**Kick-off: solar-powered wooden toy car**

We sell wooden toys to toy shops, museum shops and schools from our catalogue. They keep asking for something that explains solar power without a lesson. We want a small wooden car that runs on sunlight alone, with no battery to ship or replace. A child should be able to see the drive at work.

Volume is 2,000 cars a year. Works cost, assembled, should stay under 32 euro. Shops must be able to repair it with hand tools.

What it has to do:

- Run on smooth, level floors at 0.5 m/s or more in full sun, and never faster than 1.2 m/s, so that a child can catch it.
- Start and keep running in a quarter of full sun.
- Work at 2 V and take about 0.1 W when running.
- Be set by hand to run straight or to circle in a patch of sun 0.5 m across, and hold that setting.
- Weigh no more than 200 g.
- Fit our display tray, 210 x 110 x 110 mm inside, however its wheels are set and with everything that hangs on it.

What it has to take:

- A hand that leans on the middle of the solar panel with 50 N.
- A finger that pushes down on a front corner of the panel with 30 N.
- Years on a sunny window sill, and dry ground outdoors. Rain is not a case.
- The toy safety tests of EN 71 for children of 8 and over, including the drop test. No leaded alloys.

It carries no payload. Processes and suppliers are open. Please bring a layout, the main sizes with their reasons, and a plain list of what still has to be tested.

The designer's answer:

### What a tenth of a watt can push

At 158 g the car weighs 1.55 N. I take its drag on a smooth floor at just under 4% of that, about 0.059 N. This is the least certain figure in the design.

The motor is a stock flat solar motor, 30 mm across: 2 V, 2,300 rpm free, 0.17 A at stall. At 54 mA it takes 2 x 0.054 = 0.108 W and gives 0.286 mN m at 1,730 rpm. Stall torque is 1.16 mN m.

Straight on a 43.5 mm wheel, even stall would push with only 1.16 / 21.75 = 0.053 N, so the car would not start. A 10:1 reduction starts easily but runs at about 0.46 m/s. A 3:1 reduction allows 1.7 m/s with no load. I choose 5:1 in one pair. At 90% efficiency the working push is 0.286 x 5 x 0.9 / 21.75 = 0.059 N, at 0.79 m/s. From rest it is 0.24 N, and free speed is 1.05 m/s.

### How much panel a quarter of the sun needs

Four cells in series give 2 V. The stock panel, 111 x 58 x 2.8, gives 0.37 A in full sun and so about 0.09 A in a quarter. That covers the 54 mA at work and leaves about 0.12 N for starting. Half the cell area would give 0.046 A, too little to keep running.

Set across the car, the panel would be wider than the 110 mm tray, so it lies lengthwise. It slopes 12 degrees toward the nose.

### A slab, not a block

A maple slab 12 mm thick weighs about 24 g. A block as wide as the panel would weigh nearly five times that and take the car past 200 g. The slab also leaves the gears, axles and motor in view. It is routed with the grain along the car.

The motor sits in a 30.1 mm cross bore, 10 deep, against a 2 mm shoulder. The bore opens through the underside, and the can hangs 8.7 mm below the wood.

### Holding 18 mm between the gears

The gears are module 0.5, with 12 and 60 teeth, on 18 mm centres. An axle tube bored through the wood would leave 18 - 15.05 - 1.78 = 1.2 mm of maple beside the motor's seat, which would break out. So the rear axle hangs 3.75 mm below the wood in a milled aluminium hanger.

The hanger's rib is a push fit in a slot cut in the same set-up as the motor's seat. Nobody adjusts the mesh. Backlash of 0.2 mm lets the centres close by 0.25.

The pinion is shifted outward by 0.3, just over the 0.298 at which 12 teeth escape undercut. It is moulded in PA6. The large gear is acetal, because nylon of that diameter would grow in damp air. The pinion is 6 wide and the gear 1.5, so the axle's 0.6 mm of end play never uncovers a tooth.

Left bare, the large gear would run 6.4 mm above the floor and could pick up a child's hair. So a clear polycarbonate case encloses both gears, with 0.7 mm of room round the teeth. Its moulded tray and flat lid are glued together round the gear on its axle. Two wood screws hold the tray to the body, far enough out for a screwdriver to pass the near wheel.

### The axle under a leaning hand

With 50 N on the panel's middle, 74% lands on the rear axle: 18.5 N a wheel. The near wheel stands 29.2 mm outside the end of the bearing tube, so the rod sees 18.5 x 29.2 = 540 N mm. At 2.5 mm diameter that is 540 / 1.53 = 352 MPa, and a 2 mm rod would see nearly 690. I specify cold-drawn 303 with a yield of at least 400 MPa, left unhardened so that a fall bends it and doesn't snap it.

Both axles run in reamed brass tubes with 0.1 mm of play. C260 brass keeps the bearings free of lead.

### Circling without scrubbing

A 25 degree lock would sweep a circle of 0.57 m. At 40 degrees the front axle's end runs on a radius of 106 / sin 40 + 35 = 200 mm, a circle of 0.40 m. At 45 degrees a tyre would touch the wood; at 40 it is more than 2 mm clear.

The front axle's tube passes through a stainless kingpin that turns in a brass bush in the nose. A rubber ring, squeezed by 23%, holds the setting with an estimated 50 N mm. The bush carries two stops that meet the tube at full lock. Glued into the nose, it would cost a shop the whole body when the ring wears or the tube bends. So its flange runs 7.5 mm further back, to one wood screw that lets the steering come out.

With both wheels fast on each axle, I estimate 0.24 N of scrub at full lock, the whole stall push. So the near wheel of each axle is fast and the far one runs free behind an E-clip. Only one rear wheel drives.

### Four equal wheels for the price

The cost aim settles the wheels. One disc and one hub serve all four places. The hub's 2.2 mm bore presses on a knurl at the near side and runs on a 2.0 mm journal at the far side, so one small mould is enough. The discs are routed from clear 4.5 mm acrylic sheet, which needs no polished mould and doesn't hide the gears. Stock O-rings in EPDM are the tyres.

Acrylic cracks under lasting stress, so each hub slips into its disc with 0.1 mm of room and is glued, with a flat to carry the torque.

### Carrying the panel past the motor

A moulded ASA post stands in a shallow notch in the back, held by one screw. Under the panel's middle that screw's pilot hole would break into the motor's seat, so the post stands 11 mm further forward. Its 50 mm plate is still centred under the panel, and two forks in the plate take the terminals and place the panel.

Foam tape, 48 mm square, holds the panel. The 30 N corner push pries it with (30 x 52.5 + 30 x 26) / 18,400 - 30 / 2,300 = 0.115 MPa, or about 0.12 with the terminals' cut-outs taken off.

Two 1.5 mm leads hang in loose loops from the terminals to the motor's lugs. A nylon P-clip squeezes the pair by a fifth and takes any pull. No lead crosses a moving joint. Swapping them reverses the car.

### Building and mending it

1. Ring, bush and clip go on the kingpin, then the tube is bonded in. The unit slips into the nose, and one wood screw holds it.
2. The pinion is pressed on with the motor's shaft backed, and the motor is glued in with dabs that let it be pushed out again.
3. The hanger, with its tube, is pushed in and screwed.
4. Near hubs are pressed on the axles before their discs are glued on. The case's lid, the gear, a washer and the tray follow on the rear axle, and the tray is glued to its lid. The axles slide in from the gear side, and two screws fasten the case; washers, sleeves, far wheels and clips follow.
5. The leads' clip, the mount, the tape and the panel come last.

Far wheels, axles, tyres and the steering come off with hand tools. The rear axle brings its gear and case with it. The panel has to be cut from its tape.

### Check against the brief

- **0.5 m/s in full sun:** 0.79 m/s worked out; to be tested, since it rests on the drag.
- **1.2 m/s at most:** to be tested; 1.05 m/s free at 2 V, but a lightly loaded panel can give more than 2 V. At 2.3 V the free speed reaches 1.2 m/s; if the car does too, it needs a higher gear ratio.
- **Quarter sun:** to be tested; 0.09 A against 54 mA.
- **2 V, about 0.1 W:** 0.108 W worked out at 2 V; to be tested, since the current rests on the same drag.
- **0.5 m circle, setting held:** 0.40 m by geometry; drift and the ring's grip to be tested.
- **200 g:** met, an estimated 158 g.
- **Tray:** met, about 190 x 92 x 96 at full lock with the leads, in 210 x 110 x 110.
- **50 N on the middle:** to be tested as a whole, above all the wood round the hanger. The rear axle isn't yet shown to hold: 352 against 400 MPa is a thin margin, and leaves out the car's own weight and the grooves of the gear's knurl. That section has to be worked out before release, and the rod thickened if it fails.
- **30 N on a front corner:** to be tested, for the tape and for the narrow wood round the steering bush. With the wheels at full lock, this push also brings the car close to tipping; if it tips, the front track must grow.
- **Window sill and dry ground:** to be tested. ASA, EPDM and UV-stabilised acetal and polycarbonate serve it; the PA6 pieces are the doubt, and need a UV-stabilised grade too. With no switch, the motor runs or stalls whenever the sun is on it; its life has to be tested, and a switch added if it falls short.
- **EN 71:** to be tested, above all the acrylic discs, the gear case and the steering's one screw in the drop, and whether fingers or hair still reach the gears. No piece we make is of a leaded alloy; the bought brass and the solder need a certificate.
- **No battery, drive in view:** met; only the motor's inside is hidden.
- **32 euro:** not costed; pieces and moulds have to be priced at 2,000 a year. The common wheel, the stock motor and panel and the single gear pair serve it.
- **Hand-tool repair:** met. One screw frees the steering. Wheels, axles, panel and motor can be exchanged, the last two with a soldering iron or new tape.

Some weak spots stay open. Even from rest the push is only about four times the drag on a smooth floor, so a carpet may stop the car. The gear case hangs 4.3 mm above the floor and can ground on a stone; if it does so in the tests on dry ground, it needs larger wheels. Gaps of up to 0.5 mm stay round the axle and at the motor's face, where a fine hair may still creep in, so the case needs closer holes and a lip at the motor. The rear corners of the panel overhang the rear axle, so a light push there lifts the nose; setting the rear axle further back would ease this. The free wheels wobble slightly on their journals. Only the panel's face is sealed against damp.

design.py (build123d, millimetres) builds the pieces and their assembly, and ends with product, the parts list, where each made piece names the folder of its shop programs. Its other words: bodies: what moves as one, the first standing still; joins: how the copies of a body hold; joints: a tree, each at 0 in the pose drawn; holds_by: the pair that keeps a setting, or hand, or load; flexible: thin and springy; stops: copies that meet at the end of a range; couples: gears, screws, belts and cables; rolls: how it runs on the floor; cables: drawn only; order: each copy with the way it comes from, and how far; show: about six seconds of the product at work; along: threaded on before the wire is fixed; yearly: how many are made in a year; spec: the ratings, loads, sizes and flows of such a product; drives: what moves each axis. Part 1 of 2:

FILE: design.py
"""Solar toy car: a maple body on four clear wheels, driven by a panel through a motor and one pair of gears."""

import math

from build123d import *


LOW = (Align.CENTER, Align.CENTER, Align.MIN)
HIGH = (Align.CENTER, Align.CENTER, Align.MAX)
LEAD_IN = 0.3  # on bores and on the ends of what is pressed in

# Running gear. The rear axle lies over the origin, the nose points to -x, the gears are at -y.
WHEELBASE = 106
FRONT_TRACK = 60
REAR_TRACK = 84
WHEEL_D = 43.5
AXLE_Z = WHEEL_D / 2
STEERED = -3  # where the front axle is set, in degrees
LOCK = 40  # each way from straight; the tyres are then still 2 clear of the wood

# Wheels, all four alike. On each axle the near one is fast and the far one runs free, so that no tyre scrubs in a curve
TYRE_CORD = 3.5
GROOVE_D = WHEEL_D - 2 * TYRE_CORD
GROOVE_DEPTH = 1.6  # round, so that the tyre lies in it nearly to its middle
DISC_D = GROOVE_D + 2 * GROOVE_DEPTH
DISC_T = 4.5  # stock cast sheet
HUB_D, HUB_L = 4, 6
HUB_FLANGE_D, HUB_FLANGE_T = 5.5, 0.8
HUB_BORE = 2.2
DISC_HOLE = HUB_D + 0.1  # a slip fit with room for the glue, so that the acrylic stays free of stress
KEY, KEY_R = 0.3, 1.1  # the flat by which a hub turns its disc, and the radius of its corners
HUB_IN, HUB_OUT = HUB_L - DISC_T / 2, DISC_T / 2 + HUB_FLANGE_T  # from the wheel's middle to the hub's two ends

# Axles, their tubes and sleeves
AXLE_D = 2.5  # cold-drawn rod, left unhardened, so that a fall bends it and doesn't snap it
KNURL_RISE = 0.1  # a straight knurl raises the seats of near hub and gear by this much over their bores
IDLE_D = HUB_BORE - 0.2  # the journal that the far hub runs on
CLIP_BORE, CLIP_D, CLIP_T, CLIP_MOUTH = 1.5, 4, 0.4, 1.28  # DIN 6799 1.5
CLIP_PLAY, CLIP_LAND = 0.05, 1.1  # in an E-clip's groove, and the shaft beyond it
CLIP_GROOVE_W = CLIP_T + CLIP_PLAY
TUBE_D = 3.5
TUBE_BORE = AXLE_D + 0.1  # reamed
TUBE_SEAT = TUBE_D + 0.05  # reamed, with room for retaining compound
TUBE_CHAMFER, BORE_CHAMFER = 0.1, 0.15  # on a tube's thin wall, and in other small bores
FRONT_TUBE_L = 34
SLEEVE_D = 3
SLEEVE_BORE = TUBE_BORE
WASHER_BORE, WASHER_D, WASHER_T = 2.7, 6, 0.5  # ISO 7089 M2.5
PLAY = 0.2  # at each end of a tube and at the clip, 0.6 along an axle
THRUST = WASHER_T + PLAY  # from a tube's end to what turns beside it
CLIP_OUT = HUB_OUT + PLAY  # from the far wheel's middle to its clip

# Gears
MODULE = 0.5
PRESSURE_ANGLE = 20
PINION_TEETH = 12
GEAR_TEETH = 60
SHIFT = 0.3  # outward on the pinion, inward on the gear
PINION_THINNED, GEAR_THINNED = 0.05, 0.15  # 0.2 of backlash in all, which lets the centres close by 0.25
TIP_ROOM = 0.3  # between tip and root, for the same closing
SHAFT_D = 2  # the motor's
PINION_BORE = SHAFT_D - 0.1  # pressed on the motor's knurled shaft
ROOT_R = 0.15
PINION_W = 6
GEAR_W = 1.5
GEAR_HUB_D = 5.5
GEAR_L = 5.5  # over its hub
GEAR_HUB_DRAFT, GEAR_HUB_R = 1, 0.3
GEAR_Y = 13.5  # from the car's middle to the gear's inner face
CENTRES = MODULE * (PINION_TEETH + GEAR_TEETH) / 2
RATIO = GEAR_TEETH / PINION_TEETH
EFFICIENCY = 0.9

FRONT_SLEEVE_L = FRONT_TRACK / 2 - HUB_IN - FRONT_TUBE_L / 2 - THRUST
REAR_SLEEVE_L = REAR_TRACK / 2 - HUB_IN - GEAR_Y - GEAR_L
REAR_TUBE_L = 2 * (GEAR_Y - THRUST) + GEAR_L  # longer on the far side, so that both sleeves are alike

# Motor, a bought unit. Its face is z = 0, and its shaft points to +z.
MOTOR_ANGLE = 146  # of the line from the rear axle to the motor
MOTOR_X = CENTRES * math.cos(math.radians(MOTOR_ANGLE))
MOTOR_Z = AXLE_Z + CENTRES * math.sin(math.radians(MOTOR_ANGLE))
VOLTS, FREE_RPM, FREE_AMPS, WORK_AMPS, STALL_AMPS = 2, 2300, 0.016, 0.054, 0.17
TORQUE_PER_AMP = VOLTS * (1 - FREE_AMPS / STALL_AMPS) / (FREE_RPM * math.tau / 60)  # N m
MOTOR_RPM = FREE_RPM * (STALL_AMPS - WORK_AMPS) / (STALL_AMPS - FREE_AMPS)  # 1730 at work
MOTOR_TORQUE = TORQUE_PER_AMP * (WORK_AMPS - FREE_AMPS)  # 0.286 mN m, at an efficiency of 48%
MOTOR_STALL = TORQUE_PER_AMP * (STALL_AMPS - FREE_AMPS)  # 1.16 mN m
MOTOR_D = 30
MOTOR_PROUD = 1.5  # of the wood
MOTOR_EDGE_R = 1
MOTOR_BOSS_D, MOTOR_BOSS_H, MOTOR_BOSS_R = 6, 1.5, 0.3
MOTOR_HOLES, MOTOR_THREAD = 21, 2  # two tapped holes, left empty
DIMPLES, DIMPLE_CIRCLE, DIMPLE_D, DIMPLE_DEPTH = 6, 22, 4.5, 0.15  # pressed into the face
MOTOR_SHAFT_L = 9.7  # from the face
CAN_L = 11.5
CAN_WALL = 1
CAP_D, CAP_L, CAP_WALL = 26, 2.5, 0.8
MOTOR_L = CAN_L + CAP_L
BEARING_D, BEARING_L, BEARING_BORE = 4.4, 2.3, SHAFT_D + 0.04
SHIM_T = 0.3  # the rotor's two washers
MAGNET_BORE, MAGNET_L, ROTOR_Z = 21, 8, -6
POLES, CORE_D, CORE_L, CORE_HUB_D, POLE_W, SHOE_T, SLOT_W = 3, 20.4, 5.5, 6, 3, 1.6, 2.5
COIL_T, COIL_FROM, COIL_TO = 1.5, 3.2, 7.8
COMMUTATOR_D, COMMUTATOR_L, COMMUTATOR_Z, BAR_T, BAR_GAP = 4, 2.2, -12.7, 0.3, 0.2
BRUSH_T, BRUSH_W, BRUSH_OVER = 0.2, 1.4, 1.5
LUG_X, LUG_W, LUG_T, LUG_L = 8, 2.4, 0.4, 3

# Body. Its origin lies on the underside, above the rear axle.
BELLY_Z = 25.5
DROP = BELLY_Z - AXLE_Z  # both axles hang this far under the wood
BODY_T = 12
NOSE_X, NOSE_H, NOSE_ANGLE = -129.5, 1.2, 28
BACK_ARCS = ((330, 17), (70, 29), (27, 100))  # back, crown and tail: the radius of each, and the angle it turns through
BODY_EDGE_R = 0.5  # eased by sanding
SEAT_D = MOTOR_D + 0.1  # with room for the glue
SEAT_DEPTH = CAN_L - MOTOR_PROUD  # to the shoulder that the can stops on
SEAT_THROUGH_D = CAP_D + 1
SEAT_CHAMFER = 0.4

# Round-head wood screws, DIN 7996, and their washers, ISO 7089
SCREW_D, SCREW_L, SCREW_PITCH, SCREW_HEAD_H = 2.5, 16, 1.1, 1.7
SCREW_HOLE, SCREW_PILOT, PILOT_DEPTH = 2.7, 1.8, 15
SHORT_D, SHORT_L, SHORT_PITCH, SHORT_HEAD_H = 3, 12, 1.35, 2.1  # for the cable clip, the gear case and the pivot bush
SHORT_HOLE, SHORT_PILOT, SHORT_DEPTH, SHORT_WASHER_D = 3.2, 2.1, 9.5, 7

# Gear case, clear, so that the drive stays in view. Its origin lies on the rear axle in the car's middle, and z points to the gear side.
# Tray and lid are closed round the gear on its axle. The tray then slides over the pinion, and its two screws pass the near wheel.
CASE_FLOOR, CASE_LID = BODY_T / 2 + MOTOR_PROUD + 0.5, GEAR_Y + GEAR_L + 0.8  # clear of the motor's face, and of the gear's hub
CASE_FLOOR_T, CASE_WALL, CASE_LID_T, CASE_DRAFT = 1.2, 1.4, 1, 1
CASE_BAYS = ((0, 0, 16), (MOTOR_X, MOTOR_Z - AXLE_Z, 4.5))  # for gear and pinion: the middle of each, and its radius at the floor
CASE_SCREWS = ((0, 28), (-36, MOTOR_Z - AXLE_Z))
CASE_EAR_W, CASE_PINION_HOLE, CASE_TUBE_HOLE, CASE_SLEEVE_HOLE = 8, 8, TUBE_D + 0.4, SLEEVE_D + 1

# Rear hanger. Its rib is a push fit in a slot across the underside, which is cut in one set-up with the motor's seat.
# The rib fixes the gears' centres and squares the axle; the screw only holds it in.
HANGER_W, HANGER_L, HANGER_PAD, EYE_R, HANGER_FILLET = 11, 13.5, 2, 2.7, 2.1
RIB_X, RIB_W, RIB_H, RIB_LEAD_IN = 7.5, 6, 2.2, 0.9
RIB_SLOT_DEPTH, RIB_SLOT_R = 2.5, 1.3

# Steering. The kingpin turns in a plain bush, and an E-clip above the bush keeps a rubber ring squeezed on its shoulder.
# The ring presses with about 20 N and holds the setting with 50 N mm; two stops on the bush meet the front tube at each lock.
KINGPIN_D = 6
KINGPIN_HEAD_D, KINGPIN_HEAD_T, KINGPIN_HEAD_Z = 8, 0.8, -3.2
BUSH_BORE, BUSH_D, BUSH_L = 3.5, 6.5, 7
JOURNAL_D = BUSH_BORE - 0.05
RING_CORD, RING_GAP = 1.5, 1.15  # O-ring 3.5 x 1.5, squeezed 23%
PIN_CLIP_BORE, PIN_CLIP_D, PIN_CLIP_T, PIN_CLIP_MOUTH = 2.3, 6, 0.6, 1.94  # DIN 6799 2.3
KINGPIN_SHOULDER = DROP - RING_GAP
KINGPIN_NECK = DROP + BUSH_L - CLIP_PLAY  # where the clip's groove begins
KINGPIN_TOP = DROP + BUSH_L + PIN_CLIP_T + CLIP_LAND
FLANGE_L, FLANGE_W, FLANGE_R, FLANGE_T, FLANGE_PLAY = 11, 8, 3, 1.5, 0.05  # oblong, so that its pocket sets the stops square
FLANGE_TAIL, BUSH_SCREW, BUSH_PILOT_DEPTH = 7.5, 9.5, 11  # the flange runs back to one screw, so that the steering can come out
STOP_BORE, STOP_H = 7.4, 4
BUSH_HOLE, BUSH_HOLE_DEPTH = BUSH_D + 0.1, 9  # a slip fit: a press fit would split the narrow nose

# Cable clip on the far side, a bought nylon P-clip. It squeezes the pair of leads by a fifth, and takes a pull on them off the motor's lugs.
BAND_BORE, BAND_W, BAND_T, BAND_BEND, BAND_GAP, BAND_HOLE, BAND_SCREW, BAND_L = 2.4, 10, 1.2, 1, 0.2, 3.2, 9.5, 14.5
BAND_X, BAND_Z = -35, 38  # where the leads pass down through it

# Solar panel, a bought unit. Its origin is the middle of its back.
PANEL_X, PANEL_Z, PANEL_SLOPE = -27, 81.5, 12
PANEL_L, PANEL_W, PANEL_T, PANEL_R = 111, 58, 2.8, 3
BOARD_T = 1
RESIN_R = 1.7  # the poured resin rounds off toward the edge
CELLS, CELL_L, CELL_W, CELL_T, CELL_PITCH = 4, 24.5, 50, 0.3, 25.3
FINGERS, FINGER_PITCH, FINGER_W, FINGER_L, FINGER_T = (9, 8, 9, 8), 2.8, 0.4, 48, 0.15
TAPE_W, TAPE_L, TAPE_T = 2.2, 103, 0.1
RIBBON_W, RIBBON_T = TAPE_W, 0.1
POST_X, POST_Y, POST_D, POST_L = 23, 14, 6, 4.5  # the two screw terminals
TERMINAL_D, TERMINAL_PITCH, TERMINAL_L, TERMINAL_HEAD_D, TERMINAL_HEAD_H = 2.5, 0.45, 4, 5, 2.1  # ISO 7045 M2.5 x 4
TAG_HOLE, TAG_RING, TAG_T, TAG_L, TAG_W, TAG_EYE = 2.7, 4.8, 0.3, 8.5, 2.5, 1.2  # its length from hole to eye
LEAD_D = 1.5

# Panel mount: a square plate under the panel's middle, on a hollow post. Its origin lies on the plate's top, over the screw.
# Two forks in the plate's rear edge take the terminals, and so place the panel before it touches the tape.
MOUNT_AHEAD = 11  # the post, ahead of the panel's middle, so that its screw passes the motor
MOUNT_SIDE, MOUNT_T, MOUNT_R, MOUNT_H = 50, 2, 3, 21
GUSSET_T, GUSSET_H, GUSSET_TOE, GUSSET_SHORT, GUSSET_PITCH = 1.5, 9, 1, 3, 10  # under the plate, ending short of its edge
FORK_W = POST_D + 0.3
FOOT_L, FOOT_W, FOOT_R, FOOT_T, MOUNT_DRAFT, MOUNT_FILLET = 20, 11, 3, 2.2, 1, 0.5
NOTCH_L = FOOT_L + 0.3  # across the body's back, for the foot
PAD_SIDE, PAD_T, PAD_R, PAD_FORK_W = MOUNT_SIDE - 2, 1, 2, FORK_W + 1.7

PANEL = Location((PANEL_X, 0, PANEL_Z), (0, -PANEL_SLOPE, 0))
MOUNT = PANEL * Pos(-MOUNT_AHEAD, 0, -PAD_T)
NOTCH = Pos(0, 0, -BELLY_Z) * MOUNT * Pos(0, 0, -MOUNT_H)  # the floor of the mount's notch, in the body
BESIDE = Rot(90, 0, 0)  # turns z toward the gear side
OVER = Rot(180, 0, 0)
BAND = Location(Plane((BAND_X, BODY_T / 2, BAND_Z), x_dir=(-1, 0, 0), z_dir=(0, 1, 0)))
BAND_PILOT = Pos(0, 0, -BELLY_Z) * BAND * Pos(BAND_SCREW, 0, 0)  # in the body


def body_outline():
    """The half teardrop, seen from the gear side."""
    with BuildSketch() as outline:
        with BuildLine():
            point, heading = Vector(NOSE_X, NOSE_H), Vector(1, 0).rotate(Axis.Z, NOSE_ANGLE)
            Line((NOSE_X, 0), point)
            for radius, turn in BACK_ARCS:
                arc = JernArc(point, heading, radius, -turn)
                point, heading = arc @ 1, arc % 1
            Polyline(point, (NOSE_X, point.Y), (NOSE_X, 0))
        make_face()
        split(bisect_by=Plane.XZ, keep=Keep.BOTTOM)  # the flat underside
    return outline.sketch


def flange_outline(play=0, tail=FLANGE_TAIL):
    """The pivot bush's flange, or with play its pocket in the nose."""
    with BuildSketch() as outline:
        with Locations((tail / 2, 0)):
            RectangleRounded(FLANGE_L + tail + 2 * play, FLANGE_W + 2 * play, FLANGE_R + play)
    return outline.sketch


def make_body():
    side = Plane.XZ.offset(BODY_T / 2)
    with BuildPart() as body:
        with BuildSketch(side):
            add(body_outline())
        extrude(amount=-BODY_T)
        fillet([edge for face in body.faces().filter_by(Axis.Y) for edge in face.edges()], BODY_EDGE_R)
        with BuildSketch(side), Locations((RIB_X, 0)):  # the slot for the hanger's rib
            RectangleRounded(RIB_W, 2 * RIB_SLOT_DEPTH, RIB_SLOT_R)
        extrude(amount=-BODY_T, mode=Mode.SUBTRACT)
        with Locations(side.location * Pos(MOTOR_X, MOTOR_Z - BELLY_Z)):  # the motor's seat opens through the underside
            CounterBoreHole(SEAT_THROUGH_D / 2, SEAT_D / 2, SEAT_DEPTH, BODY_T)
            Cone(SEAT_D / 2 - SEAT_CHAMFER, SEAT_D / 2 + SEAT_CHAMFER, 2 * SEAT_CHAMFER, align=HIGH, mode=Mode.SUBTRACT)
        with BuildSketch(), Locations((-WHEELBASE, 0)):
            add(flange_outline(FLANGE_PLAY))
        extrude(amount=FLANGE_T, mode=Mode.SUBTRACT)
        with Locations((-WHEELBASE, 0, 0)):
            Cylinder(BUSH_HOLE / 2, BUSH_HOLE_DEPTH, align=LOW, mode=Mode.SUBTRACT)
        with Locations((-WHEELBASE, 0, FLANGE_T)):
            Cone(BUSH_HOLE / 2 + LEAD_IN, BUSH_HOLE / 2, LEAD_IN, align=LOW, mode=Mode.SUBTRACT)
        with Locations(NOTCH):
            Box(NOTCH_L, 2 * BODY_T, MOUNT_H, align=LOW, mode=Mode.SUBTRACT)
        with Locations(NOTCH, Pos(RIB_X, 0, 0) * OVER):
            Cylinder(SCREW_PILOT / 2, PILOT_DEPTH, align=HIGH, mode=Mode.SUBTRACT)
        with Locations(BAND_PILOT, *(side.location * Pos(x, y - DROP) for x, y in CASE_SCREWS)):
            Cylinder(SHORT_PILOT / 2, SHORT_DEPTH, align=HIGH, mode=Mode.SUBTRACT)
        with Locations((BUSH_SCREW - WHEELBASE, 0, FLANGE_T)):
            Cylinder(SHORT_PILOT / 2, BUSH_PILOT_DEPTH, align=LOW, mode=Mode.SUBTRACT)
    return body.part


def hanger_outline():
    """An eye round the rear tube, and a pad that reaches back under the tail, as high as its rib."""
    slope = math.radians(MOTOR_ANGLE)  # the front is square to the line to the motor, and clears the can
    low, high = DROP - HANGER_PAD, DROP + RIB_H
    brow = (EYE_R * math.cos(slope), EYE_R * math.sin(slope))
    top = ((EYE_R - high * math.sin(slope)) / math.cos(slope), high)
    with BuildSketch() as outline:
        Circle(EYE_R)
        Polygon((0, low), (HANGER_L, low), (HANGER_L, high), top, brow, align=None)
        fillet(outline.vertices().sort_by_distance((EYE_R, low))[0], HANGER_FILLET)
    return outline.sketch


def make_rear_hanger():
    with BuildPart() as hanger:
        with BuildSketch(Plane.XZ):
            add(hanger_outline())
        extrude(amount=HANGER_W / 2, both=True)
        with Locations((RIB_X, 0, DROP)), GridLocations(RIB_W + HANGER_L, 0, 2, 1):  # the shoulders that bear on the wood
            Box(HANGER_L, HANGER_W, RIB_H, align=LOW, mode=Mode.SUBTRACT)
        chamfer(hanger.faces().sort_by(Axis.Z)[-1].edges().filter_by(Axis.Y), RIB_LEAD_IN)
        with Locations(Plane.XZ.offset(HANGER_W / 2)):
            CounterSinkHole(TUBE_SEAT / 2, TUBE_SEAT / 2 + LEAD_IN, HANGER_W, 90)
        with Locations((RIB_X, 0, DROP)):
            Hole(SCREW_HOLE / 2)
    return hanger.part


def make_kingpin():
    with BuildPart() as pin:
        with Locations((0, 0, KINGPIN_HEAD_Z)):
            Cylinder(KINGPIN_HEAD_D / 2, KINGPIN_HEAD_T, align=HIGH)
            Cylinder(KINGPIN_D / 2, KINGPIN_SHOULDER - KINGPIN_HEAD_Z, align=LOW)
        with Locations((0, 0, KINGPIN_SHOULDER)):
            Cylinder(JOURNAL_D / 2, KINGPIN_TOP - KINGPIN_SHOULDER, align=LOW)
        with Locations((0, 0, KINGPIN_NECK)):
            add(ring(PIN_CLIP_BORE, PIN_CLIP_D, PIN_CLIP_T + CLIP_PLAY), mode=Mode.SUBTRACT)
        chamfer(pin.faces().sort_by(Axis.Z)[-1].edges(), LEAD_IN)
        with Locations(Plane.XZ.offset(KINGPIN_D / 2)):
            CounterSinkHole(TUBE_SEAT / 2, TUBE_SEAT / 2 + LEAD_IN, KINGPIN_D, 90)
    return pin.part


def make_pivot_bush():
    """Plain outside and reamed for the kingpin. The stops are what the front tube's swing leaves of a skirt under the flange."""
    with BuildPart() as bush:
        with BuildSketch():
            add(flange_outline())
        extrude(amount=FLANGE_T)
        with BuildSketch():
            add(flange_outline(tail=0))
            Circle(STOP_BORE / 2, mode=Mode.SUBTRACT)
            for angle in (-LOCK, 0, LOCK):
                Rectangle(TUBE_D, 2 * FLANGE_L, rotation=angle, mode=Mode.SUBTRACT)
        extrude(amount=-STOP_H)
        Cylinder(BUSH_D / 2, BUSH_L, align=LOW)
        chamfer(bush.faces().sort_by(Axis.Z)[-1].edges(), LEAD_IN)
        with Locations(OVER):
            CounterSinkHole(BUSH_BORE / 2, BUSH_BORE / 2 + BORE_CHAMFER, BUSH_L, 90)
        with Locations((BUSH_SCREW, 0, 0)):
            Hole(SHORT_HOLE / 2)
    return bush.part


def ring(bore, outside, length):
    with BuildPart() as piece:
        Cylinder(outside / 2, length, align=LOW)
        Hole(bore / 2)
    return piece.part


def bearing_tube(length):
    with BuildPart() as tube:
        Cylinder(TUBE_D / 2, length, align=LOW)
        chamfer(tube.edges().filter_by(GeomType.CIRCLE), TUBE_CHAMFER)
        with Locations(Pos(0, 0, length), OVER):
            CounterSinkHole(TUBE_BORE / 2, TUBE_BORE / 2 + TUBE_CHAMFER, length, 90)
    return tube.part


def make_front_tube():
    return bearing_tube(FRONT_TUBE_L)


def make_rear_tube():
    return bearing_tube(REAR_TUBE_L)


def make_front_sleeve():
    return ring(SLEEVE_BORE, SLEEVE_D, FRONT_SLEEVE_L)


def make_rear_sleeve():
    return ring(SLEEVE_BORE, SLEEVE_D, REAR_SLEEVE_L)


def axle_end(track):
    """From the car's middle to the shoulders, from which both ends of an axle are turned down."""
    return track / 2 - HUB_IN - PLAY


def axle(track):
    """Along z from the car's middle: the near end is knurled for its hub, and the far end is a journal with a groove for the clip."""
    shoulder, clip = axle_end(track), -track / 2 - CLIP_OUT
    far, near = clip - CLIP_GROOVE_W - CLIP_LAND, track / 2 + HUB_OUT
    with BuildPart() as rod:
        Cylinder(AXLE_D / 2, 2 * shoulder)
        Cylinder((HUB_BORE + KNURL_RISE) / 2, near, align=LOW)
        Cylinder(IDLE_D / 2, -far, align=HIGH)
        ends = rod.faces().filter_by(Axis.Z).sort_by(Axis.Z)
        chamfer(ends[0].edges() + ends[-1].edges(), LEAD_IN)
        with Locations((0, 0, clip - CLIP_GROOVE_W)):
            add(ring(CLIP_BORE, CLIP_D, CLIP_GROOVE_W), mode=Mode.SUBTRACT)
    return rod.part


def make_front_axle():
    return axle(FRONT_TRACK)


def make_rear_axle():
    with BuildPart() as rod:
        add(axle(REAR_TRACK))
        with Locations((0, 0, GEAR_Y + LEAD_IN)):  # the gear's knurl
            Cylinder((AXLE_D + KNURL_RISE) / 2, GEAR_L - 2 * LEAD_IN, align=LOW)
    return rod.part


def toothed(teeth, shift, thinned):
    """The outline of an involute spur gear, with a tooth toward +x."""
    pitch, pressure = MODULE * teeth / 2, math.radians(PRESSURE_ANGLE)
    base, tip, root = pitch * math.cos(pressure), pitch + MODULE * (1 + shift), pitch - MODULE * (1 - shift) - TIP_ROOM
    thickness = MODULE * (math.pi / 2 + 2 * shift * math.tan(pressure)) - thinned

    def flank(radius, side):
        roll = math.acos(min(base / radius, 1))
        angle = thickness / (2 * pitch) + math.tan(pressure) - pressure - math.tan(roll) + roll
        return Vector(radius * math.cos(angle), side * radius * math.sin(angle))

    foot = base if base > root + ROOT_R else root
    radii = [foot + (tip - foot) * (k / 5) ** 1.5 for k in range(6)]
    with BuildSketch() as tooth:
        with BuildLine():
            Spline([flank(r, -1) for r in radii])
            RadiusArc(flank(tip, 1), flank(tip, -1), tip)
            Spline([flank(r, 1) for r in radii])
            Polyline(flank(foot, 1), flank(root - MODULE, 1), flank(root - MODULE, -1), flank(foot, -1))
        make_face()
    with BuildSketch() as outline:
        Circle(root)
        with PolarLocations(0, teeth):
            add(tooth.sketch)
        fillet([corner for corner in outline.vertices() if abs(Vector(corner).length - root) < 0.001], ROOT_R)
    return outline.sketch


def make_pinion():
    with BuildPart() as pinion:
        extrude(toothed(PINION_TEETH, SHIFT, PINION_THINNED), PINION_W, dir=(0, 0, 1))
        with Locations(OVER):
            CounterSinkHole(PINION_BORE / 2, PINION_BORE / 2 + LEAD_IN, PINION_W, 90)
    return pinion.part


def make_spur_gear():
    taper = (GEAR_L - GEAR_W) * math.tan(math.radians(GEAR_HUB_DRAFT))
    with BuildPart() as gear:
        extrude(toothed(GEAR_TEETH, -SHIFT, GEAR_THINNED), GEAR_W, dir=(0, 0, 1))
        with Locations((0, 0, GEAR_W)):
            Cone(GEAR_HUB_D / 2, GEAR_HUB_D / 2 - taper, GEAR_L - GEAR_W, align=LOW)
        fillet([edge for edge in gear.edges().filter_by(GeomType.CIRCLE) if edge.is_closed], GEAR_HUB_R)
        with Locations((0, 0, GEAR_L)):
            CounterSinkHole(AXLE_D / 2, AXLE_D / 2 + BORE_CHAMFER, GEAR_L, 90)
    return gear.part


def case_bays(low, wall=0):
    """The bays for gear and pinion, from a height in the case up to its lid: the room inside, or with a wall the outside."""
    slope = math.tan(math.radians(-CASE_DRAFT if wall else CASE_DRAFT))  # the wall thins toward the lid
    with BuildPart() as bays:
        for x, y, radius in CASE_BAYS:
            start, end = (radius + wall + (z - CASE_FLOOR) * slope for z in (low, CASE_LID))
            with Locations((x, y, low)):
                Cone(start, end, CASE_LID - low, align=LOW)
    return bays.part


def make_gear_case():
    """The tray, with an ear and a foot for each screw."""
    (_, rise), (reach, level) = CASE_SCREWS
    with BuildPart() as case:
        add(case_bays(CASE_FLOOR, CASE_WALL))
        with BuildSketch(Plane.XY.offset(CASE_FLOOR)):
            with Locations((0, rise / 2)):
                SlotCenterToCenter(rise, CASE_EAR_W, rotation=90)
            with Locations(((MOTOR_X + reach) / 2, level)):
                SlotCenterToCenter(MOTOR_X - reach, CASE_EAR_W)
        extrude(amount=CASE_FLOOR_T)
        with Locations([(x, y, BODY_T / 2) for x, y in CASE_SCREWS]):
            Cylinder(CASE_EAR_W / 2, CASE_FLOOR - BODY_T / 2, align=LOW)
        add(case_bays(CASE_FLOOR + CASE_FLOOR_T), mode=Mode.SUBTRACT)
        Hole(CASE_TUBE_HOLE / 2)
        with Locations((MOTOR_X, level, 0)):
            Hole(CASE_PINION_HOLE / 2)
        with Locations([(x, y, 0) for x, y in CASE_SCREWS]):
            Hole(SHORT_HOLE / 2)
    return case.part


def make_gear_lid():
    with BuildPart() as lid:
        with BuildSketch():
            for x, y, radius in CASE_BAYS:
                with Locations((x, y)):
                    Circle(radius + CASE_WALL)
        extrude(amount=CASE_LID_T)
        Hole(CASE_SLEEVE_HOLE / 2)
    return lid.part


def keyed(diameter):
    """The section of a hub's barrel and of a disc's hole: a circle with a flat toward +x."""
    with BuildSketch() as section:
        Circle(diameter / 2)
        with Locations((diameter / 2, 0)):
            Rectangle(2 * KEY, diameter, mode=Mode.SUBTRACT)
        fillet(section.vertices().group_by(Axis.X)[-1], KEY_R + (diameter - HUB_D) / 2)
    return section.sketch


def make_hub_bush():
    """A keyed barrel that slips into the disc up to its flange."""
    with BuildPart() as bush:
        extrude(keyed(HUB_D), HUB_L, dir=(0, 0, 1))
        chamfer(bush.faces().sort_by(Axis.Z)[0].edges(), LEAD_IN)
        with Locations((0, 0, HUB_L)):
            Cylinder(HUB_FLANGE_D / 2, HUB_FLANGE_T, align=LOW)
        with Locations(OVER):
            CounterSinkHole(HUB_BORE / 2, HUB_BORE / 2 + BORE_CHAMFER, HUB_L + HUB_FLANGE_T, 90)
    return bush.part


def make_wheel_disc():
    with BuildPart() as disc:
        Cylinder(DISC_D / 2, DISC_T)
        Torus((GROOVE_D + TYRE_CORD) / 2, TYRE_CORD / 2, mode=Mode.SUBTRACT)  # the tyre's groove
        extrude(keyed(DISC_HOLE), DISC_T, both=True, mode=Mode.SUBTRACT)
        with Locations((0, 0, DISC_T / 2)):
            Cone(0, DISC_HOLE / 2 + LEAD_IN, DISC_HOLE / 2 + LEAD_IN, align=HIGH, mode=Mode.SUBTRACT)
    return disc.part


def forked_square(side, radius, fork_w):
    """A square about the panel's middle, with a fork for each terminal."""
    with BuildSketch() as square:
        RectangleRounded(side, side, radius)
        with Locations((POST_X + side / 2, 0)), GridLocations(0, 2 * POST_Y, 1, 2):
            SlotCenterToCenter(side, fork_w, mode=Mode.SUBTRACT)
    return square.sketch


def make_panel_mount():
    def post(inset, floor):
        """The post, or the room inside it: a rounded box that widens upward by the draft."""
        with BuildPart() as taper:
            for z in (floor - MOUNT_H, 0):
                grow = 2 * ((z + MOUNT_H) * math.tan(math.radians(MOUNT_DRAFT)) - inset)
                with BuildSketch(Plane.XY.offset(z)):
                    RectangleRounded(FOOT_L + grow, FOOT_W + grow, FOOT_R + grow / 2)
            loft(ruled=True)
        return taper.part

    def gusset(root, tip):
        """A drafted web along x that tapers from the span root at the plate to the span tip on the post."""
        with BuildPart() as web:
            for (start, end), depth in ((root, 0), (tip, GUSSET_H - GUSSET_TOE)):
                with BuildSketch(Plane.XY.offset(-MOUNT_T - GUSSET_TOE - depth)), Locations(((start + end) / 2, 0)):
                    Rectangle(end - start, GUSSET_T - 2 * depth * math.tan(math.radians(MOUNT_DRAFT)))
            loft(ruled=True)
            extrude(web.faces().sort_by(Axis.Z)[-1], GUSSET_TOE, taper=-MOUNT_DRAFT)
        return web.part

    reach = MOUNT_SIDE / 2 - GUSSET_SHORT
    with BuildPart() as mount:
        with BuildSketch(), Locations((MOUNT_AHEAD, 0)):
            add(forked_square(MOUNT_SIDE, MOUNT_R, FORK_W))
        extrude(amount=-MOUNT_T)
        chamfer(mount.faces().sort_by(Axis.Z)[-1].edges(), LEAD_IN)
        add(post(0, 0))
        chamfer(mount.faces().sort_by(Axis.Z)[0].edges(), LEAD_IN)
        add(gusset((0, MOUNT_AHEAD + reach), (0, FOOT_L / 2)))
        with GridLocations(GUSSET_PITCH, 0, 2, 1):
            add(gusset((-reach, reach), (-FOOT_W / 2, FOOT_W / 2)), rotation=(0, 0, 90))
        fillet(mount.faces().filter_by(Axis.Z).sort_by(Axis.Z)[-2].inner_wires()[0].edges(), MOUNT_FILLET)
        room = post(MOUNT_T, FOOT_T)
        add(room.fillet(MOUNT_FILLET, room.faces().sort_by(Axis.Z)[0].edges()), mode=Mode.SUBTRACT)
        with Locations((0, 0, FOOT_T - MOUNT_H)):
            Hole(SCREW_HOLE / 2, FOOT_T)
    return mount.part


def make_adhesive_pad():
    with BuildPart() as pad:
        with BuildSketch():
            add(forked_square(PAD_SIDE, PAD_R, PAD_FORK_W))
        extrude(amount=PAD_T)
    return pad.part


# Bought: the motor


def make_motor_can():
    with BuildPart() as can:
        Cylinder(MOTOR_D / 2, CAN_L, align=HIGH)
        fillet(can.faces().sort_by(Axis.Z)[-1].edges(), MOTOR_EDGE_R)
        Cylinder(MOTOR_BOSS_D / 2, MOTOR_BOSS_H, align=LOW)
        fillet(can.faces().sort_by(Axis.Z)[-1].edges(), MOTOR_BOSS_R)
        with Locations((0, 0, -CAN_WALL)):
            Cylinder(MOTOR_D / 2 - CAN_WALL, CAN_L, align=HIGH, mode=Mode.SUBTRACT)
        Hole(BEARING_D / 2)
        with GridLocations(0, MOTOR_HOLES, 1, 2):
            Hole(MOTOR_THREAD / 2, CAN_WALL)
        with PolarLocations(DIMPLE_CIRCLE / 2, DIMPLES):
            Cone(DIMPLE_D / 2 - 2 * DIMPLE_DEPTH, DIMPLE_D / 2, DIMPLE_DEPTH, align=HIGH, mode=Mode.SUBTRACT)
    return can.part


def make_motor_magnet():
    return ring(MAGNET_BORE, MOTOR_D - 2 * CAN_WALL, MAGNET_L)


def make_motor_bearing():
    return ring(BEARING_BORE, BEARING_D, BEARING_L)


def make_motor_cap():
    with BuildPart() as cap:
        with Locations((0, 0, -CAN_L)):
            Cylinder(MOTOR_D / 2 - CAN_WALL, CAP_WALL, align=LOW)
            Cylinder(CAP_D / 2, CAP_L, align=HIGH)
        with Locations((0, 0, -MOTOR_L)):
            Cylinder(MOTOR_BOSS_D / 2, MOTOR_BOSS_H, align=HIGH)
        with Locations((0, 0, CAP_WALL - MOTOR_L)):
            Cylinder(CAP_D / 2 - CAP_WALL, CAN_L, align=LOW, mode=Mode.SUBTRACT)
        Hole(BEARING_D / 2)
        with PolarLocations(0, 2):
            add(make_motor_brush(), mode=Mode.SUBTRACT)
    return cap.part


def make_motor_brush():
    """A leaf that lies on the commutator, on the solder lug that passes through the cap."""
    middle = COMMUTATOR_Z + COMMUTATOR_L / 2
    with BuildPart() as brush:
        with BuildSketch(Plane.XZ.offset(-COMMUTATOR_D / 2)):
            with Locations((LUG_X, middle + BRUSH_W / 2)):
                Rectangle(LUG_W, middle + BRUSH_W / 2 + MOTOR_L + LUG_L, align=(Align.CENTER, Align.MAX))
        extrude(amount=-LUG_T)
        with Locations((-BRUSH_OVER, COMMUTATOR_D / 2, middle)):
            Box(LUG_X + BRUSH_OVER, BRUSH_T, BRUSH_W, align=(Align.MIN, Align.MIN, Align.CENTER))
    return brush.part


def make_motor_shaft():
    """Knurled where the pinion sits."""
    with BuildPart() as shaft:
        with Locations((0, 0, MOTOR_SHAFT_L)):
            Cylinder(SHAFT_D / 2, MOTOR_SHAFT_L + MOTOR_L + MOTOR_BOSS_H, align=HIGH)
        chamfer(shaft.edges().filter_by(GeomType.CIRCLE), LEAD_IN)
    return shaft.part


def make_motor_core():
    with BuildPart() as core:
        with BuildSketch():
            Circle(CORE_D / 2)
            Circle(CORE_D / 2 - SHOE_T, mode=Mode.SUBTRACT)
            with PolarLocations(CORE_D / 2, POLES, 180 / POLES):
                Rectangle(4 * SHOE_T, SLOT_W, mode=Mode.SUBTRACT)
            with PolarLocations(0, POLES):
                Rectangle((CORE_D - SHOE_T) / 2, POLE_W, align=(Align.MIN, Align.CENTER))
            Circle(CORE_HUB_D / 2)
            Circle(SHAFT_D / 2, mode=Mode.SUBTRACT)
        extrude(amount=CORE_L / 2, both=True)
    return core.part


def make_motor_coil():
    with BuildPart() as coil:
        with BuildSketch(Plane.YZ.offset(COIL_FROM)):
            RectangleRounded(POLE_W + 2 * COIL_T, CORE_L + 2 * COIL_T, COIL_T)
            Rectangle(POLE_W, CORE_L, mode=Mode.SUBTRACT)
        extrude(amount=COIL_TO - COIL_FROM)
    return coil.part


def make_motor_commutator():
    with BuildPart() as commutator:
        Cylinder(COMMUTATOR_D / 2, COMMUTATOR_L, align=LOW)
        Hole(SHAFT_D / 2)
        with PolarLocations(COMMUTATOR_D / 2, POLES):  # the gaps between its three bars
            Box(2 * BAR_T, BAR_GAP, COMMUTATOR_L, align=LOW, mode=Mode.SUBTRACT)
    return commutator.part


def make_motor_washer():
    return ring(SHAFT_D, COMMUTATOR_D, SHIM_T)




def cell_field():
    with BuildSketch(Plane.XY.offset(PANEL_T)) as field:
        with GridLocations(CELL_PITCH, 0, CELLS, 1):
            Rectangle(CELL_L, CELL_W)
    return field.sketch


def make_panel_board():
    with BuildPart() as board:
        with BuildSketch():
            RectangleRounded(PANEL_L, PANEL_W, PANEL_R)
        extrude(amount=BOARD_T)
        add(make_panel_ribbon(), mode=Mode.SUBTRACT)
    return board.part


def make_panel_resin():
    with BuildPart() as resin:
        with BuildSketch(Plane.XY.offset(BOARD_T)):
            RectangleRounded(PANEL_L, PANEL_W, PANEL_R)
        extrude(amount=PANEL_T - BOARD_T)
        fillet(resin.faces().sort_by(Axis.Z)[-1].edges(), RESIN_R)
        extrude(cell_field(), -CELL_T, mode=Mode.SUBTRACT)
        add([make_panel_tape(), make_panel_ribbon()], mode=Mode.SUBTRACT)
    return resin.part


def make_panel_cells():
    with BuildPart() as cells:
        extrude(cell_field(), -CELL_T)
        add([make_panel_fingers(), make_panel_tape(), make_panel_ribbon()], mode=Mode.SUBTRACT)
    return cells.part


def make_panel_fingers():
    with BuildPart() as fingers:
        with BuildSketch(Plane.XY.offset(PANEL_T)):
            for cell, count in zip(GridLocations(CELL_PITCH, 0, CELLS, 1).local_locations, FINGERS):
                with Locations(cell), GridLocations(FINGER_PITCH, 0, count, 1):
                    Rectangle(FINGER_W, FINGER_L)
            Rectangle(TAPE_L, TAPE_W, mode=Mode.SUBTRACT)
        extrude(amount=-FINGER_T)
    return fingers.part


def make_panel_tape():
    with BuildPart() as tape:
        with Locations((0, 0, PANEL_T)):
            Box(TAPE_L, TAPE_W, TAPE_T, align=HIGH)
    return tape.part


def make_panel_ribbon():
    """Links from the back of each cell to the face of the next, and from the string's two ends through the board to the terminals."""
    end, on_face, on_back = TAPE_L / 2, PANEL_T - TAPE_T - RIBBON_T, PANEL_T - CELL_T - RIBBON_T
    gaps = [(k - CELLS / 2) * CELL_PITCH for k in range(1, CELLS)]
    along = (Align.MIN, Align.CENTER, Align.MIN)
    with BuildPart() as ribbon:
        for before, after in zip([-end, *gaps], [*gaps, end]):
            cut_short = after - before - CELL_PITCH / 10
            with Locations((before, 0, on_face), (after - cut_short, 0, on_back)):
                Box(cut_short, RIBBON_W, RIBBON_T, align=along)
        with Locations([(x, 0, on_back) for x in gaps]):
            Box(RIBBON_T, RIBBON_W, on_face + RIBBON_T - on_back, align=LOW)
        for x, height in ((-end, on_face), (end, on_back)):
            with Locations((x, 0, 0)):
                Box(RIBBON_T, RIBBON_W, height + RIBBON_T, align=LOW)
        with BuildSketch():
            for side in (-1, 1):
                with Locations((side * end, side * POST_Y / 2)):
                    Rectangle(RIBBON_W, POST_Y + RIBBON_W)
                with Locations(((side * end + POST_X) / 2, side * POST_Y)):
                    Rectangle(abs(side * end - POST_X), RIBBON_W)
                with Locations((POST_X, side * POST_Y)):
                    Circle(POST_D / 2)
        extrude(amount=RIBBON_T)
    return ribbon.part


def make_panel_terminal():
    return ring(TERMINAL_D, POST_D, POST_L)


# Bought: standard parts


def make_tyre():
    with BuildPart() as tyre:
        Torus((WHEEL_D - TYRE_CORD) / 2, TYRE_CORD / 2)
    return tyre.part


def make_thrust_washer():
    return ring(WASHER_BORE, WASHER_D, WASHER_T)


def make_friction_ring():
    with BuildPart() as rubber:
        Torus((BUSH_BORE + RING_CORD) / 2, RING_CORD / 2)
    return rubber.part


def make_screw_washer():
    return ring(WASHER_BORE, WASHER_D, WASHER_T)


def make_clip_washer():
    return ring(SHORT_HOLE, SHORT_WASHER_D, WASHER_T)


def e_clip(bore, outside, thickness, mouth):
    with BuildPart() as clip:
        add(ring(bore, outside, thickness))
        Box(outside, mouth, thickness, align=(Align.MIN, Align.CENTER, Align.MIN), mode=Mode.SUBTRACT)
    return clip.part


def make_axle_clip():
    return e_clip(CLIP_BORE, CLIP_D, CLIP_T, CLIP_MOUTH)


def make_kingpin_clip():
    return e_clip(PIN_CLIP_BORE, PIN_CLIP_D, PIN_CLIP_T, PIN_CLIP_MOUTH)


def make_cable_clip():
    """The leads run along y, and the screw is at +x."""
    loop, bend = (BAND_BORE + BAND_T) / 2, BAND_BEND + BAND_T / 2  # to the middle of the band
    centre, upper = loop + BAND_T / 2, 1.5 * BAND_T + BAND_GAP
    fall = math.degrees(math.asin((centre - upper - bend) / (loop + bend)))
    knee = (loop + bend) * math.cos(math.radians(fall))
    with BuildPart() as band:
        with BuildLine(Plane.XZ) as path:
            Line((BAND_L, BAND_T / 2), (0, BAND_T / 2))
            CenterArc((0, centre), loop, -90, -270 - fall)
            CenterArc((knee, upper + bend), bend, 180 - fall, 90 + fall)
            Line((knee, upper), (BAND_L, upper))
        with BuildSketch(Plane((BAND_L, 0, BAND_T / 2), x_dir=(0, 1, 0), z_dir=(-1, 0, 0))):
            Rectangle(BAND_W, BAND_T)
        sweep(path=path.line)
        with Locations((BAND_SCREW, 0, 0)):
            Hole(BAND_HOLE / 2)
        fillet(band.edges().filter_by(Axis.Z).group_by(Axis.X)[-1], 0.4 * BAND_W)
    return band.part


def cross_recess(span, depth):
    with BuildPart() as recess:
        with BuildSketch():
            with PolarLocations(0, 2, angular_range=180):
                Rectangle(span, span / 5)
        extrude(amount=-depth)
        Cone(span / 6, span / 2, depth, align=HIGH, mode=Mode.INTERSECT)
    return recess.part


def wood_screw(diameter, length, head_h):
    point = 1.2 * diameter
    with BuildPart() as screw:
        Cylinder(diameter, head_h, align=LOW)
        fillet(screw.faces().sort_by(Axis.Z)[-1].edges(), 0.7 * head_h)
        Cylinder(diameter / 2, length - point, align=HIGH)
        with Locations((0, 0, point - length)):
            Cone(0.1, diameter / 2, point, align=HIGH)
        with Locations((0, 0, head_h)):
            add(cross_recess(diameter, 0.7 * head_h), mode=Mode.SUBTRACT)
    return screw.part


def make_wood_screw():
    return wood_screw(SCREW_D, SCREW_L, SCREW_HEAD_H)


def make_short_screw():
    return wood_screw(SHORT_D, SHORT_L, SHORT_HEAD_H)


def make_terminal_screw():
    with BuildPart() as screw:
        Cylinder(TERMINAL_HEAD_D / 2, TERMINAL_HEAD_H, align=LOW)
        fillet(screw.faces().sort_by(Axis.Z)[-1].edges(), TERMINAL_HEAD_H / 2)
        Cylinder(TERMINAL_D / 2, TERMINAL_L, align=HIGH)
        chamfer(screw.faces().sort_by(Axis.Z)[0].edges(), LEAD_IN)
        with Locations((0, 0, TERMINAL_HEAD_H)):
            add(cross_recess(TERMINAL_D, TERMINAL_HEAD_H / 2), mode=Mode.SUBTRACT)
    return screw.part


def make_solder_tag():
    with BuildPart() as tag:
        with BuildSketch():
            Circle(TAG_RING / 2)
            with Locations((TAG_L / 2, 0)):
                SlotCenterToCenter(TAG_L, TAG_W)
            Circle(TAG_HOLE / 2, mode=Mode.SUBTRACT)
            with Locations((TAG_L, 0)):  # the eye that the lead is soldered into
                Circle(TAG_EYE / 2, mode=Mode.SUBTRACT)
        extrude(amount=TAG_T)
    return tag.part

# Places. Along each axle and the motor, z points to the gear side.
REAR = Pos(0, 0, AXLE_Z) * BESIDE * Rot(0, 0, MOTOR_ANGLE)  # a tooth of the gear points at the pinion
PIVOT = Location((-WHEELBASE, 0, AXLE_Z), (0, 0, STEERED))
FRONT = PIVOT * BESIDE
MOTOR = Pos(MOTOR_X, -BODY_T / 2 - MOTOR_PROUD, MOTOR_Z) * BESIDE
ROTOR = MOTOR * Rot(0, 0, MOTOR_ANGLE + 180 + 180 / PINION_TEETH)  # a gap of the pinion points at the gear
FRONT_ENDS, REAR_ENDS = [FRONT, FRONT * OVER], [REAR, REAR * OVER]
WHEELS = [end * Pos(0, 0, track / 2) for ends, track in ((FRONT_ENDS, FRONT_TRACK), (REAR_ENDS, REAR_TRACK)) for end in ends]
BRUSHES = [MOTOR, MOTOR * Rot(0, 0, 180)]
POSTS = [PANEL * Pos(POST_X, y, 0) * OVER for y in (-POST_Y, POST_Y)]  # minus, plus
TAGS = [post * Pos(0, 0, POST_L) for post in POSTS]
REAR_TUBE_END = GEAR_Y - THRUST
IDLE = WHEELS[1::2]
CASE = Pos(0, 0, AXLE_Z) * BESIDE
ON_EARS = [CASE * Pos(x, y, CASE_FLOOR + CASE_FLOOR_T) for x, y in CASE_SCREWS]
IN_POST = MOUNT * Pos(0, 0, FOOT_T - MOUNT_H)
ON_BAND = BAND * Pos(BAND_SCREW, 0, 2 * BAND_T + BAND_GAP)

if __name__ == "__main__":
    disc, hub, tyre = make_wheel_disc(), make_hub_bush(), make_tyre()
    front_sleeve, rear_sleeve, washer, clip, screw = make_front_sleeve(), make_rear_sleeve(), make_thrust_washer(), make_axle_clip(), make_wood_screw()
    bearing, brush, coil, motor_washer = make_motor_bearing(), make_motor_brush(), make_motor_coil(), make_motor_washer()
    terminal, tag, terminal_screw, short_screw = make_panel_terminal(), make_solder_tag(), make_terminal_screw(), make_short_screw()
    assembly = Compound(children=[
        Pos(0, 0, BELLY_Z) * make_body(),  # Body-1
        Pos(-WHEELBASE, 0, BELLY_Z) * make_pivot_bush(),  # Pivot bush-1
        Pos(BUSH_SCREW - WHEELBASE, 0, BELLY_Z) * OVER * short_screw,  # Short screw-1
        PIVOT * Pos(0, 0, DROP - RING_GAP / 2) * make_friction_ring(),  # Friction ring-1
        PIVOT * make_kingpin(),  # Kingpin-1
        PIVOT * Pos(0, 0, DROP + BUSH_L) * make_kingpin_clip(),  # Kingpin clip-1
        FRONT * Pos(0, 0, -FRONT_TUBE_L / 2) * make_front_tube(),  # Front tube-1
        FRONT * make_front_axle(),  # Front axle-1
        *[end * Pos(0, 0, FRONT_TUBE_L / 2 + PLAY) * washer for end in FRONT_ENDS],  # Thrust washer
        *[end * Pos(0, 0, FRONT_TUBE_L / 2 + THRUST) * front_sleeve for end in FRONT_ENDS],  # Front sleeve
        Pos(0, 0, AXLE_Z) * make_rear_hanger(),  # Rear hanger-1
        Pos(RIB_X, 0, BELLY_Z - HANGER_PAD) * OVER * screw,  # Wood screw-1
        REAR * Pos(0, 0, REAR_TUBE_END - REAR_TUBE_L) * make_rear_tube(),  # Rear tube-1
        REAR * make_rear_axle(),  # Rear axle-1
        REAR * Pos(0, 0, GEAR_Y) * make_spur_gear(),  # Spur gear-1
        CASE * make_gear_case(),  # Gear case-1
        CASE * Pos(0, 0, CASE_LID) * make_gear_lid(),  # Gear lid-1
        ON_EARS[0] * short_screw,  # Short screw-2
        ON_EARS[1] * short_screw,  # Short screw-3
        REAR * Pos(0, 0, GEAR_Y - WASHER_T) * washer,  # Thrust washer-3
        REAR * OVER * Pos(0, 0, GEAR_Y + GEAR_L - WASHER_T) * washer,  # Thrust washer-4
        *[end * Pos(0, 0, GEAR_Y + GEAR_L) * rear_sleeve for end in REAR_ENDS],  # Rear sleeve
        *[wheel * disc for wheel in WHEELS],  # Wheel disc
        *[wheel * Pos(0, 0, -HUB_IN) * hub for wheel in WHEELS],  # Hub bush
        *[wheel * Pos(0, 0, CLIP_OUT) * clip for wheel in IDLE],  # Axle clip
        *[wheel * tyre for wheel in WHEELS],  # Tyre
        MOTOR * make_motor_can(),  # Motor can-1
        MOTOR * Pos(0, 0, ROTOR_Z - MAGNET_L / 2) * make_motor_magnet(),  # Motor magnet-1
        MOTOR * make_motor_cap(),  # Motor cap-1
        *[MOTOR * Pos(0, 0, z) * bearing for z in (-CAN_WALL, -MOTOR_L - MOTOR_BOSS_H)],  # Motor bearing
        *[place * brush for place in BRUSHES],  # Motor brush
        ROTOR * make_motor_shaft(),  # Motor shaft-1
        ROTOR * Pos(0, 0, ROTOR_Z) * make_motor_core(),  # Motor core-1
        *[ROTOR * Pos(0, 0, ROTOR_Z) * pole * coil for pole in PolarLocations(0, POLES)],  # Motor coil
        ROTOR * Pos(0, 0, COMMUTATOR_Z) * make_motor_commutator(),  # Motor commutator-1
        *[ROTOR * Pos(0, 0, z - SHIM_T) * motor_washer for z in (-CAN_WALL - PLAY, COMMUTATOR_Z)],  # Motor washer
        ROTOR * Pos(0, 0, MOTOR_SHAFT_L - PINION_W) * make_pinion(),  # Pinion-1
        BAND * make_cable_clip(),  # Cable clip-1
        ON_BAND * make_clip_washer(),  # Clip washer-1
        ON_BAND * Pos(0, 0, WASHER_T) * short_screw,  # Short screw-4
        MOUNT * make_panel_mount(),  # Panel mount-1
        IN_POST * make_screw_washer(),  # Screw washer-1
        IN_POST * Pos(0, 0, WASHER_T) * screw,  # Wood screw-2
        PANEL * Pos(0, 0, -PAD_T) * make_adhesive_pad(),  # Adhesive pad-1
        PANEL * make_panel_board(),  # Panel board-1
        PANEL * make_panel_resin(),  # Panel resin-1
        PANEL * make_panel_cells(),  # Panel cells-1
        PANEL * make_panel_fingers(),  # Panel fingers-1
        PANEL * make_panel_tape(),  # Panel tape-1
        PANEL * make_panel_ribbon(),  # Panel ribbon-1
        *[post * terminal for post in POSTS],  # Panel terminal
        *[place * tag for place in TAGS],  # Solder tag
        *[place * Pos(0, 0, TAG_T) * terminal_screw for place in TAGS],  # Terminal screw
    ])


def at(place):
    return list(place.position)


def way(place, axis=(0, 0, 1)):
    return list((place * Pos(*axis)).position - place.position)


def copies(name, *numbers):
    return [f"{name}-{n}" for n in numbers]


def put(names, source, travel):
    return {"put": names, "from": source, "travel": travel}


def tapping(diameter, pitch, length):
    return [{"male": True, "d": diameter, "pitch": -pitch, "from": [0, 0, 0], "to": [0, 0, -length]}]


def tyred(n):
    return [{"put": [f"Wheel disc-{n}"]}, put([f"Tyre-{n}"], way(WHEELS[n - 1]), 10)]


def fast_wheel(n, track):
    """The hub is pressed flush onto the knurl first. The disc then comes along the axle and is glued on, so that it feels nothing of the press."""
    return [put([f"Hub bush-{n}"], way(WHEELS[n - 1]), 10), {"group": f"wheel {n}", "steps": tyred(n)}, put([f"@wheel {n}"], way(WHEELS[n]), track + 12)]


def idle_wheel(n):
    outward = way(WHEELS[n - 1])
    return [{"group": f"wheel {n}", "steps": [*tyred(n), put([f"Hub bush-{n}"], outward, 10)]}, put([f"@wheel {n}"], outward, 12)]


def lead(tag, loop, side, tail, brush, colour):
    """A lead from a terminal's tag, through a slack loop and down one side of the cable clip, to a lug on the motor's back."""
    lug = brush * Pos(LUG_X, (COMMUTATOR_D + LUG_T) / 2, -MOTOR_L - LUG_L)
    held = [at(BAND * Pos(side * BAND_BORE / 4, y, BAND_T + BAND_BORE / 2)) for y in (BAND_W / 2, -BAND_W / 2)]
    points = [Vector(p) for p in (at(tag * Pos(TAG_L, 0, TAG_T / 2)), *loop, *held, *tail, at(lug))]
    ways = [way(tag, (1, 0, 0)), *(list((b - a).normalized()) for a, b in zip(points, points[2:])), way(brush)]
    ways[len(loop) + 1:len(loop) + 3] = DOWN, DOWN
    return {"d": LEAD_D, "finish": colour, "through": [["chassis", list(p), w] for p, w in zip(points, ways)]}


SOLAR_MOTOR = "brushed DC solar motor 30 x 14, 2 V, 2300 rpm, 0.17 A at stall, knurled 2 mm shaft"
SOLAR_PANEL = "epoxy solar panel 2 V 0.37 A 0.74 W, 111 x 58 x 2.8, with two M2.5 screw terminals"
STATOR = ["Motor can-1", "Motor magnet-1", "Motor cap-1", *copies("Motor bearing", 1, 2), *copies("Motor brush", 1, 2)]
ARMATURE = ["Motor shaft-1", "Motor core-1", *copies("Motor coil", 1, 2, 3), "Motor commutator-1", *copies("Motor washer", 1, 2)]
PANEL_PARTS = ["Panel board-1", "Panel resin-1", "Panel cells-1", "Panel fingers-1", "Panel tape-1", "Panel ribbon-1", *copies("Panel terminal", 1, 2)]
UP, DOWN, NEAR, FAR = [0, 0, 1], [0, 0, -1], [0, -1, 0], [0, 1, 0]

# The leads' slack loops hang behind the tail and come round to the far side
BLACK_LOOP = [(19, -13.5, 84), (30.5, -12, 78.5), (36, -9.5, 72), (40.5, -8, 65), (44, -8, 57), (45, -7.5, 48), (43.5, -5, 40), (40.5, -0.5, 34.5), (36.5, 7, 32.5),
              (32.5, 14.5, 35), (29, 19, 41), (23.5, 23, 47), (15.5, 24, 50.5), (6, 20.5, 52.5), (-4, 15, 53.5), (-16, 10, 54), (-26.5, 8.4, 53), (-33.5, 8.4, 49.5)]
RED_LOOP = [(20, 14, 84.5), (32.5, 14, 80), (38.5, 12.5, 74.5), (41, 8.5, 67.5), (38, 4.5, 60.5), (31, 3.5, 56), (23, 5, 54), (15.5, 8, 53.5), (6, 10, 52.5),
            (-5, 9.5, 51.5), (-16, 9, 51.5), (-26, 8.4, 51), (-32, 8.4, 48.3)]
BLACK_TAIL = [(-36, 9.2, 25.5), (-33, 12.5, 18.5), (-24.5, 18, 17.5), (-14.5, 21, 25), (-8.5, 16.5, 32.5)]
RED_TAIL = [(-34.3, 10.3, 29), (-34.3, 15, 27.3), (-32.6, 20, 27.8), (-28.6, 21.7, 28.5), (-24.6, 20, 29.1), (-23, 15.5, 29.6)]

product = {
    "name": "Solar toy car",
    "yearly": 2000,
    "pieces": {
        "Body": {"folder": "body", "material": "maple", "finish": "maple"},
        # No piece is of a leaded alloy, since a child handles them.
        "Rear hanger": {"folder": "rear_hanger", "material": "aluminium 6061-T6", "finish": "aluminium"},
        "Pivot bush": {"folder": "pivot_bush", "material": "brass C260", "finish": "brass"},
        "Kingpin": {"folder": "kingpin", "material": "stainless steel 303", "finish": "stainless steel"},
        "Front tube": {"folder": "front_tube", "material": "brass C260", "finish": "brass"},
        "Rear tube": {"folder": "rear_tube", "material": "brass C260", "finish": "brass"},
        "Front axle": {"folder": "front_axle", "material": "stainless steel 303", "finish": "stainless steel"},
        "Rear axle": {"folder": "rear_axle", "material": "stainless steel 303", "finish": "stainless steel"},
        "Front sleeve": {"folder": "front_sleeve", "material": "stainless steel 304", "finish": "stainless steel"},
        "Rear sleeve": {"folder": "rear_sleeve", "material": "stainless steel 304", "finish": "stainless steel"},
        "Wheel disc": {"folder": "wheel_disc", "material": "acrylic", "finish": "clear"},
        "Hub bush": {"folder": "hub_bush", "material": "PA6", "finish": "#e4e4ea plastic"},
        "Pinion": {"folder": "pinion", "material": "PA6", "finish": "#a81c2c plastic"},
        "Spur gear": {"folder": "spur_gear", "material": "acetal (POM)", "finish": "#dde0e8 plastic"},  # keeps its size in damp air; a UV-stabilised grade
        "Gear case": {"folder": "gear_case", "material": "polycarbonate", "finish": "clear"},  # UV-stabilised, like its lid
        "Gear lid": {"folder": "gear_lid", "material": "polycarbonate", "finish": "clear"},  # routed from sheet
        "Panel mount": {"folder": "panel_mount", "material": "ASA", "finish": "black plastic"},
        "Adhesive pad": {"folder": "adhesive_pad", "material": "foam", "finish": "dark grey foam"},  # double-sided acrylic foam tape
        "Tyre": {"bought": "O-ring 32.5 x 3.6, EPDM 70, stretched 11% onto the rim", "material": "rubber EPDM", "finish": "black rubber", "grams": 1.3},
        "Thrust washer": {"bought": "ISO7089 M2.5", "material": "stainless steel 304", "finish": "blackened steel"},
        "Friction ring": {"bought": "ORING 3.5x1.5", "material": "rubber EPDM", "finish": "black rubber"},
        "Kingpin clip": {"bought": "DIN6799 2.3", "material": "stainless spring steel 301", "finish": "stainless steel"},
        "Axle clip": {"bought": "DIN6799 1.5", "material": "stainless spring steel 301", "finish": "stainless steel"},
        "Wood screw": {"bought": "round-head wood screw DIN 7996 2.5 x 16", "material": "stainless steel 304", "finish": "stainless steel", "grams": 0.65,
                       "threads": tapping(SCREW_D, SCREW_PITCH, SCREW_L)},
        "Screw washer": {"bought": "ISO7089 M2.5", "material": "stainless steel 304", "finish": "stainless steel"},
        "Cable clip": {"bought": "nylon P-clip 2.4 mm, 10 wide, M3, black", "material": "PA6", "finish": "black plastic", "grams": 0.5, "flexible": True},
        "Short screw": {"bought": "round-head wood screw DIN 7996 3 x 12", "material": "stainless steel 304", "finish": "stainless steel", "grams": 0.85,
                        "threads": tapping(SHORT_D, SHORT_PITCH, SHORT_L)},
        "Clip washer": {"bought": "ISO7089 M3", "material": "stainless steel 304", "finish": "stainless steel"},
        "Terminal screw": {"bought": "ISO7045 M2.5x4"},
        "Solder tag": {"bought": "solder tag M2.5, straight", "material": "brass, tinned", "finish": "tinned", "grams": 0.076},
        "Motor can": {"bought": SOLAR_MOTOR, "material": "steel", "finish": "#8497ad paint", "grams": 12.9},  # blue zinc plate
        "Motor magnet": {"bought": SOLAR_MOTOR, "material": "ferrite", "finish": "dark grey", "grams": 10.6},
        "Motor cap": {"bought": SOLAR_MOTOR, "material": "PA6", "finish": "white plastic", "grams": 0.8},
        "Motor bearing": {"bought": SOLAR_MOTOR, "material": "sintered bronze", "finish": "bronze", "grams": 0.2},
        "Motor brush": {"bought": SOLAR_MOTOR, "material": "phosphor bronze", "finish": "tinned", "grams": 0.07},
        "Motor shaft": {"bought": SOLAR_MOTOR, "material": "steel", "finish": "steel", "grams": 0.6},
        "Motor core": {"bought": SOLAR_MOTOR, "material": "electrical steel", "finish": "steel", "grams": 6.7},
        "Motor coil": {"bought": SOLAR_MOTOR, "material": "enamelled copper", "finish": "copper", "grams": 1.1},
        "Motor commutator": {"bought": SOLAR_MOTOR, "material": "copper bars on a plastic core", "finish": "copper", "grams": 0.1},
        "Motor washer": {"bought": SOLAR_MOTOR, "material": "PA6", "finish": "white plastic", "grams": 0.01},
        "Panel board": {"bought": SOLAR_PANEL, "material": "fibreglass and epoxy", "finish": "#b8bcc8 plastic", "grams": 11.9},
        "Panel resin": {"bought": SOLAR_PANEL, "material": "epoxy", "finish": "#1c1e1a plastic", "grams": 11.4},
        "Panel cells": {"bought": SOLAR_PANEL, "material": "silicon", "finish": "#30323e plastic", "grams": 3.3},
        "Panel fingers": {"bought": SOLAR_PANEL, "material": "silver", "finish": "#c8c8cc paint", "grams": 0.3},  # fired silver paste
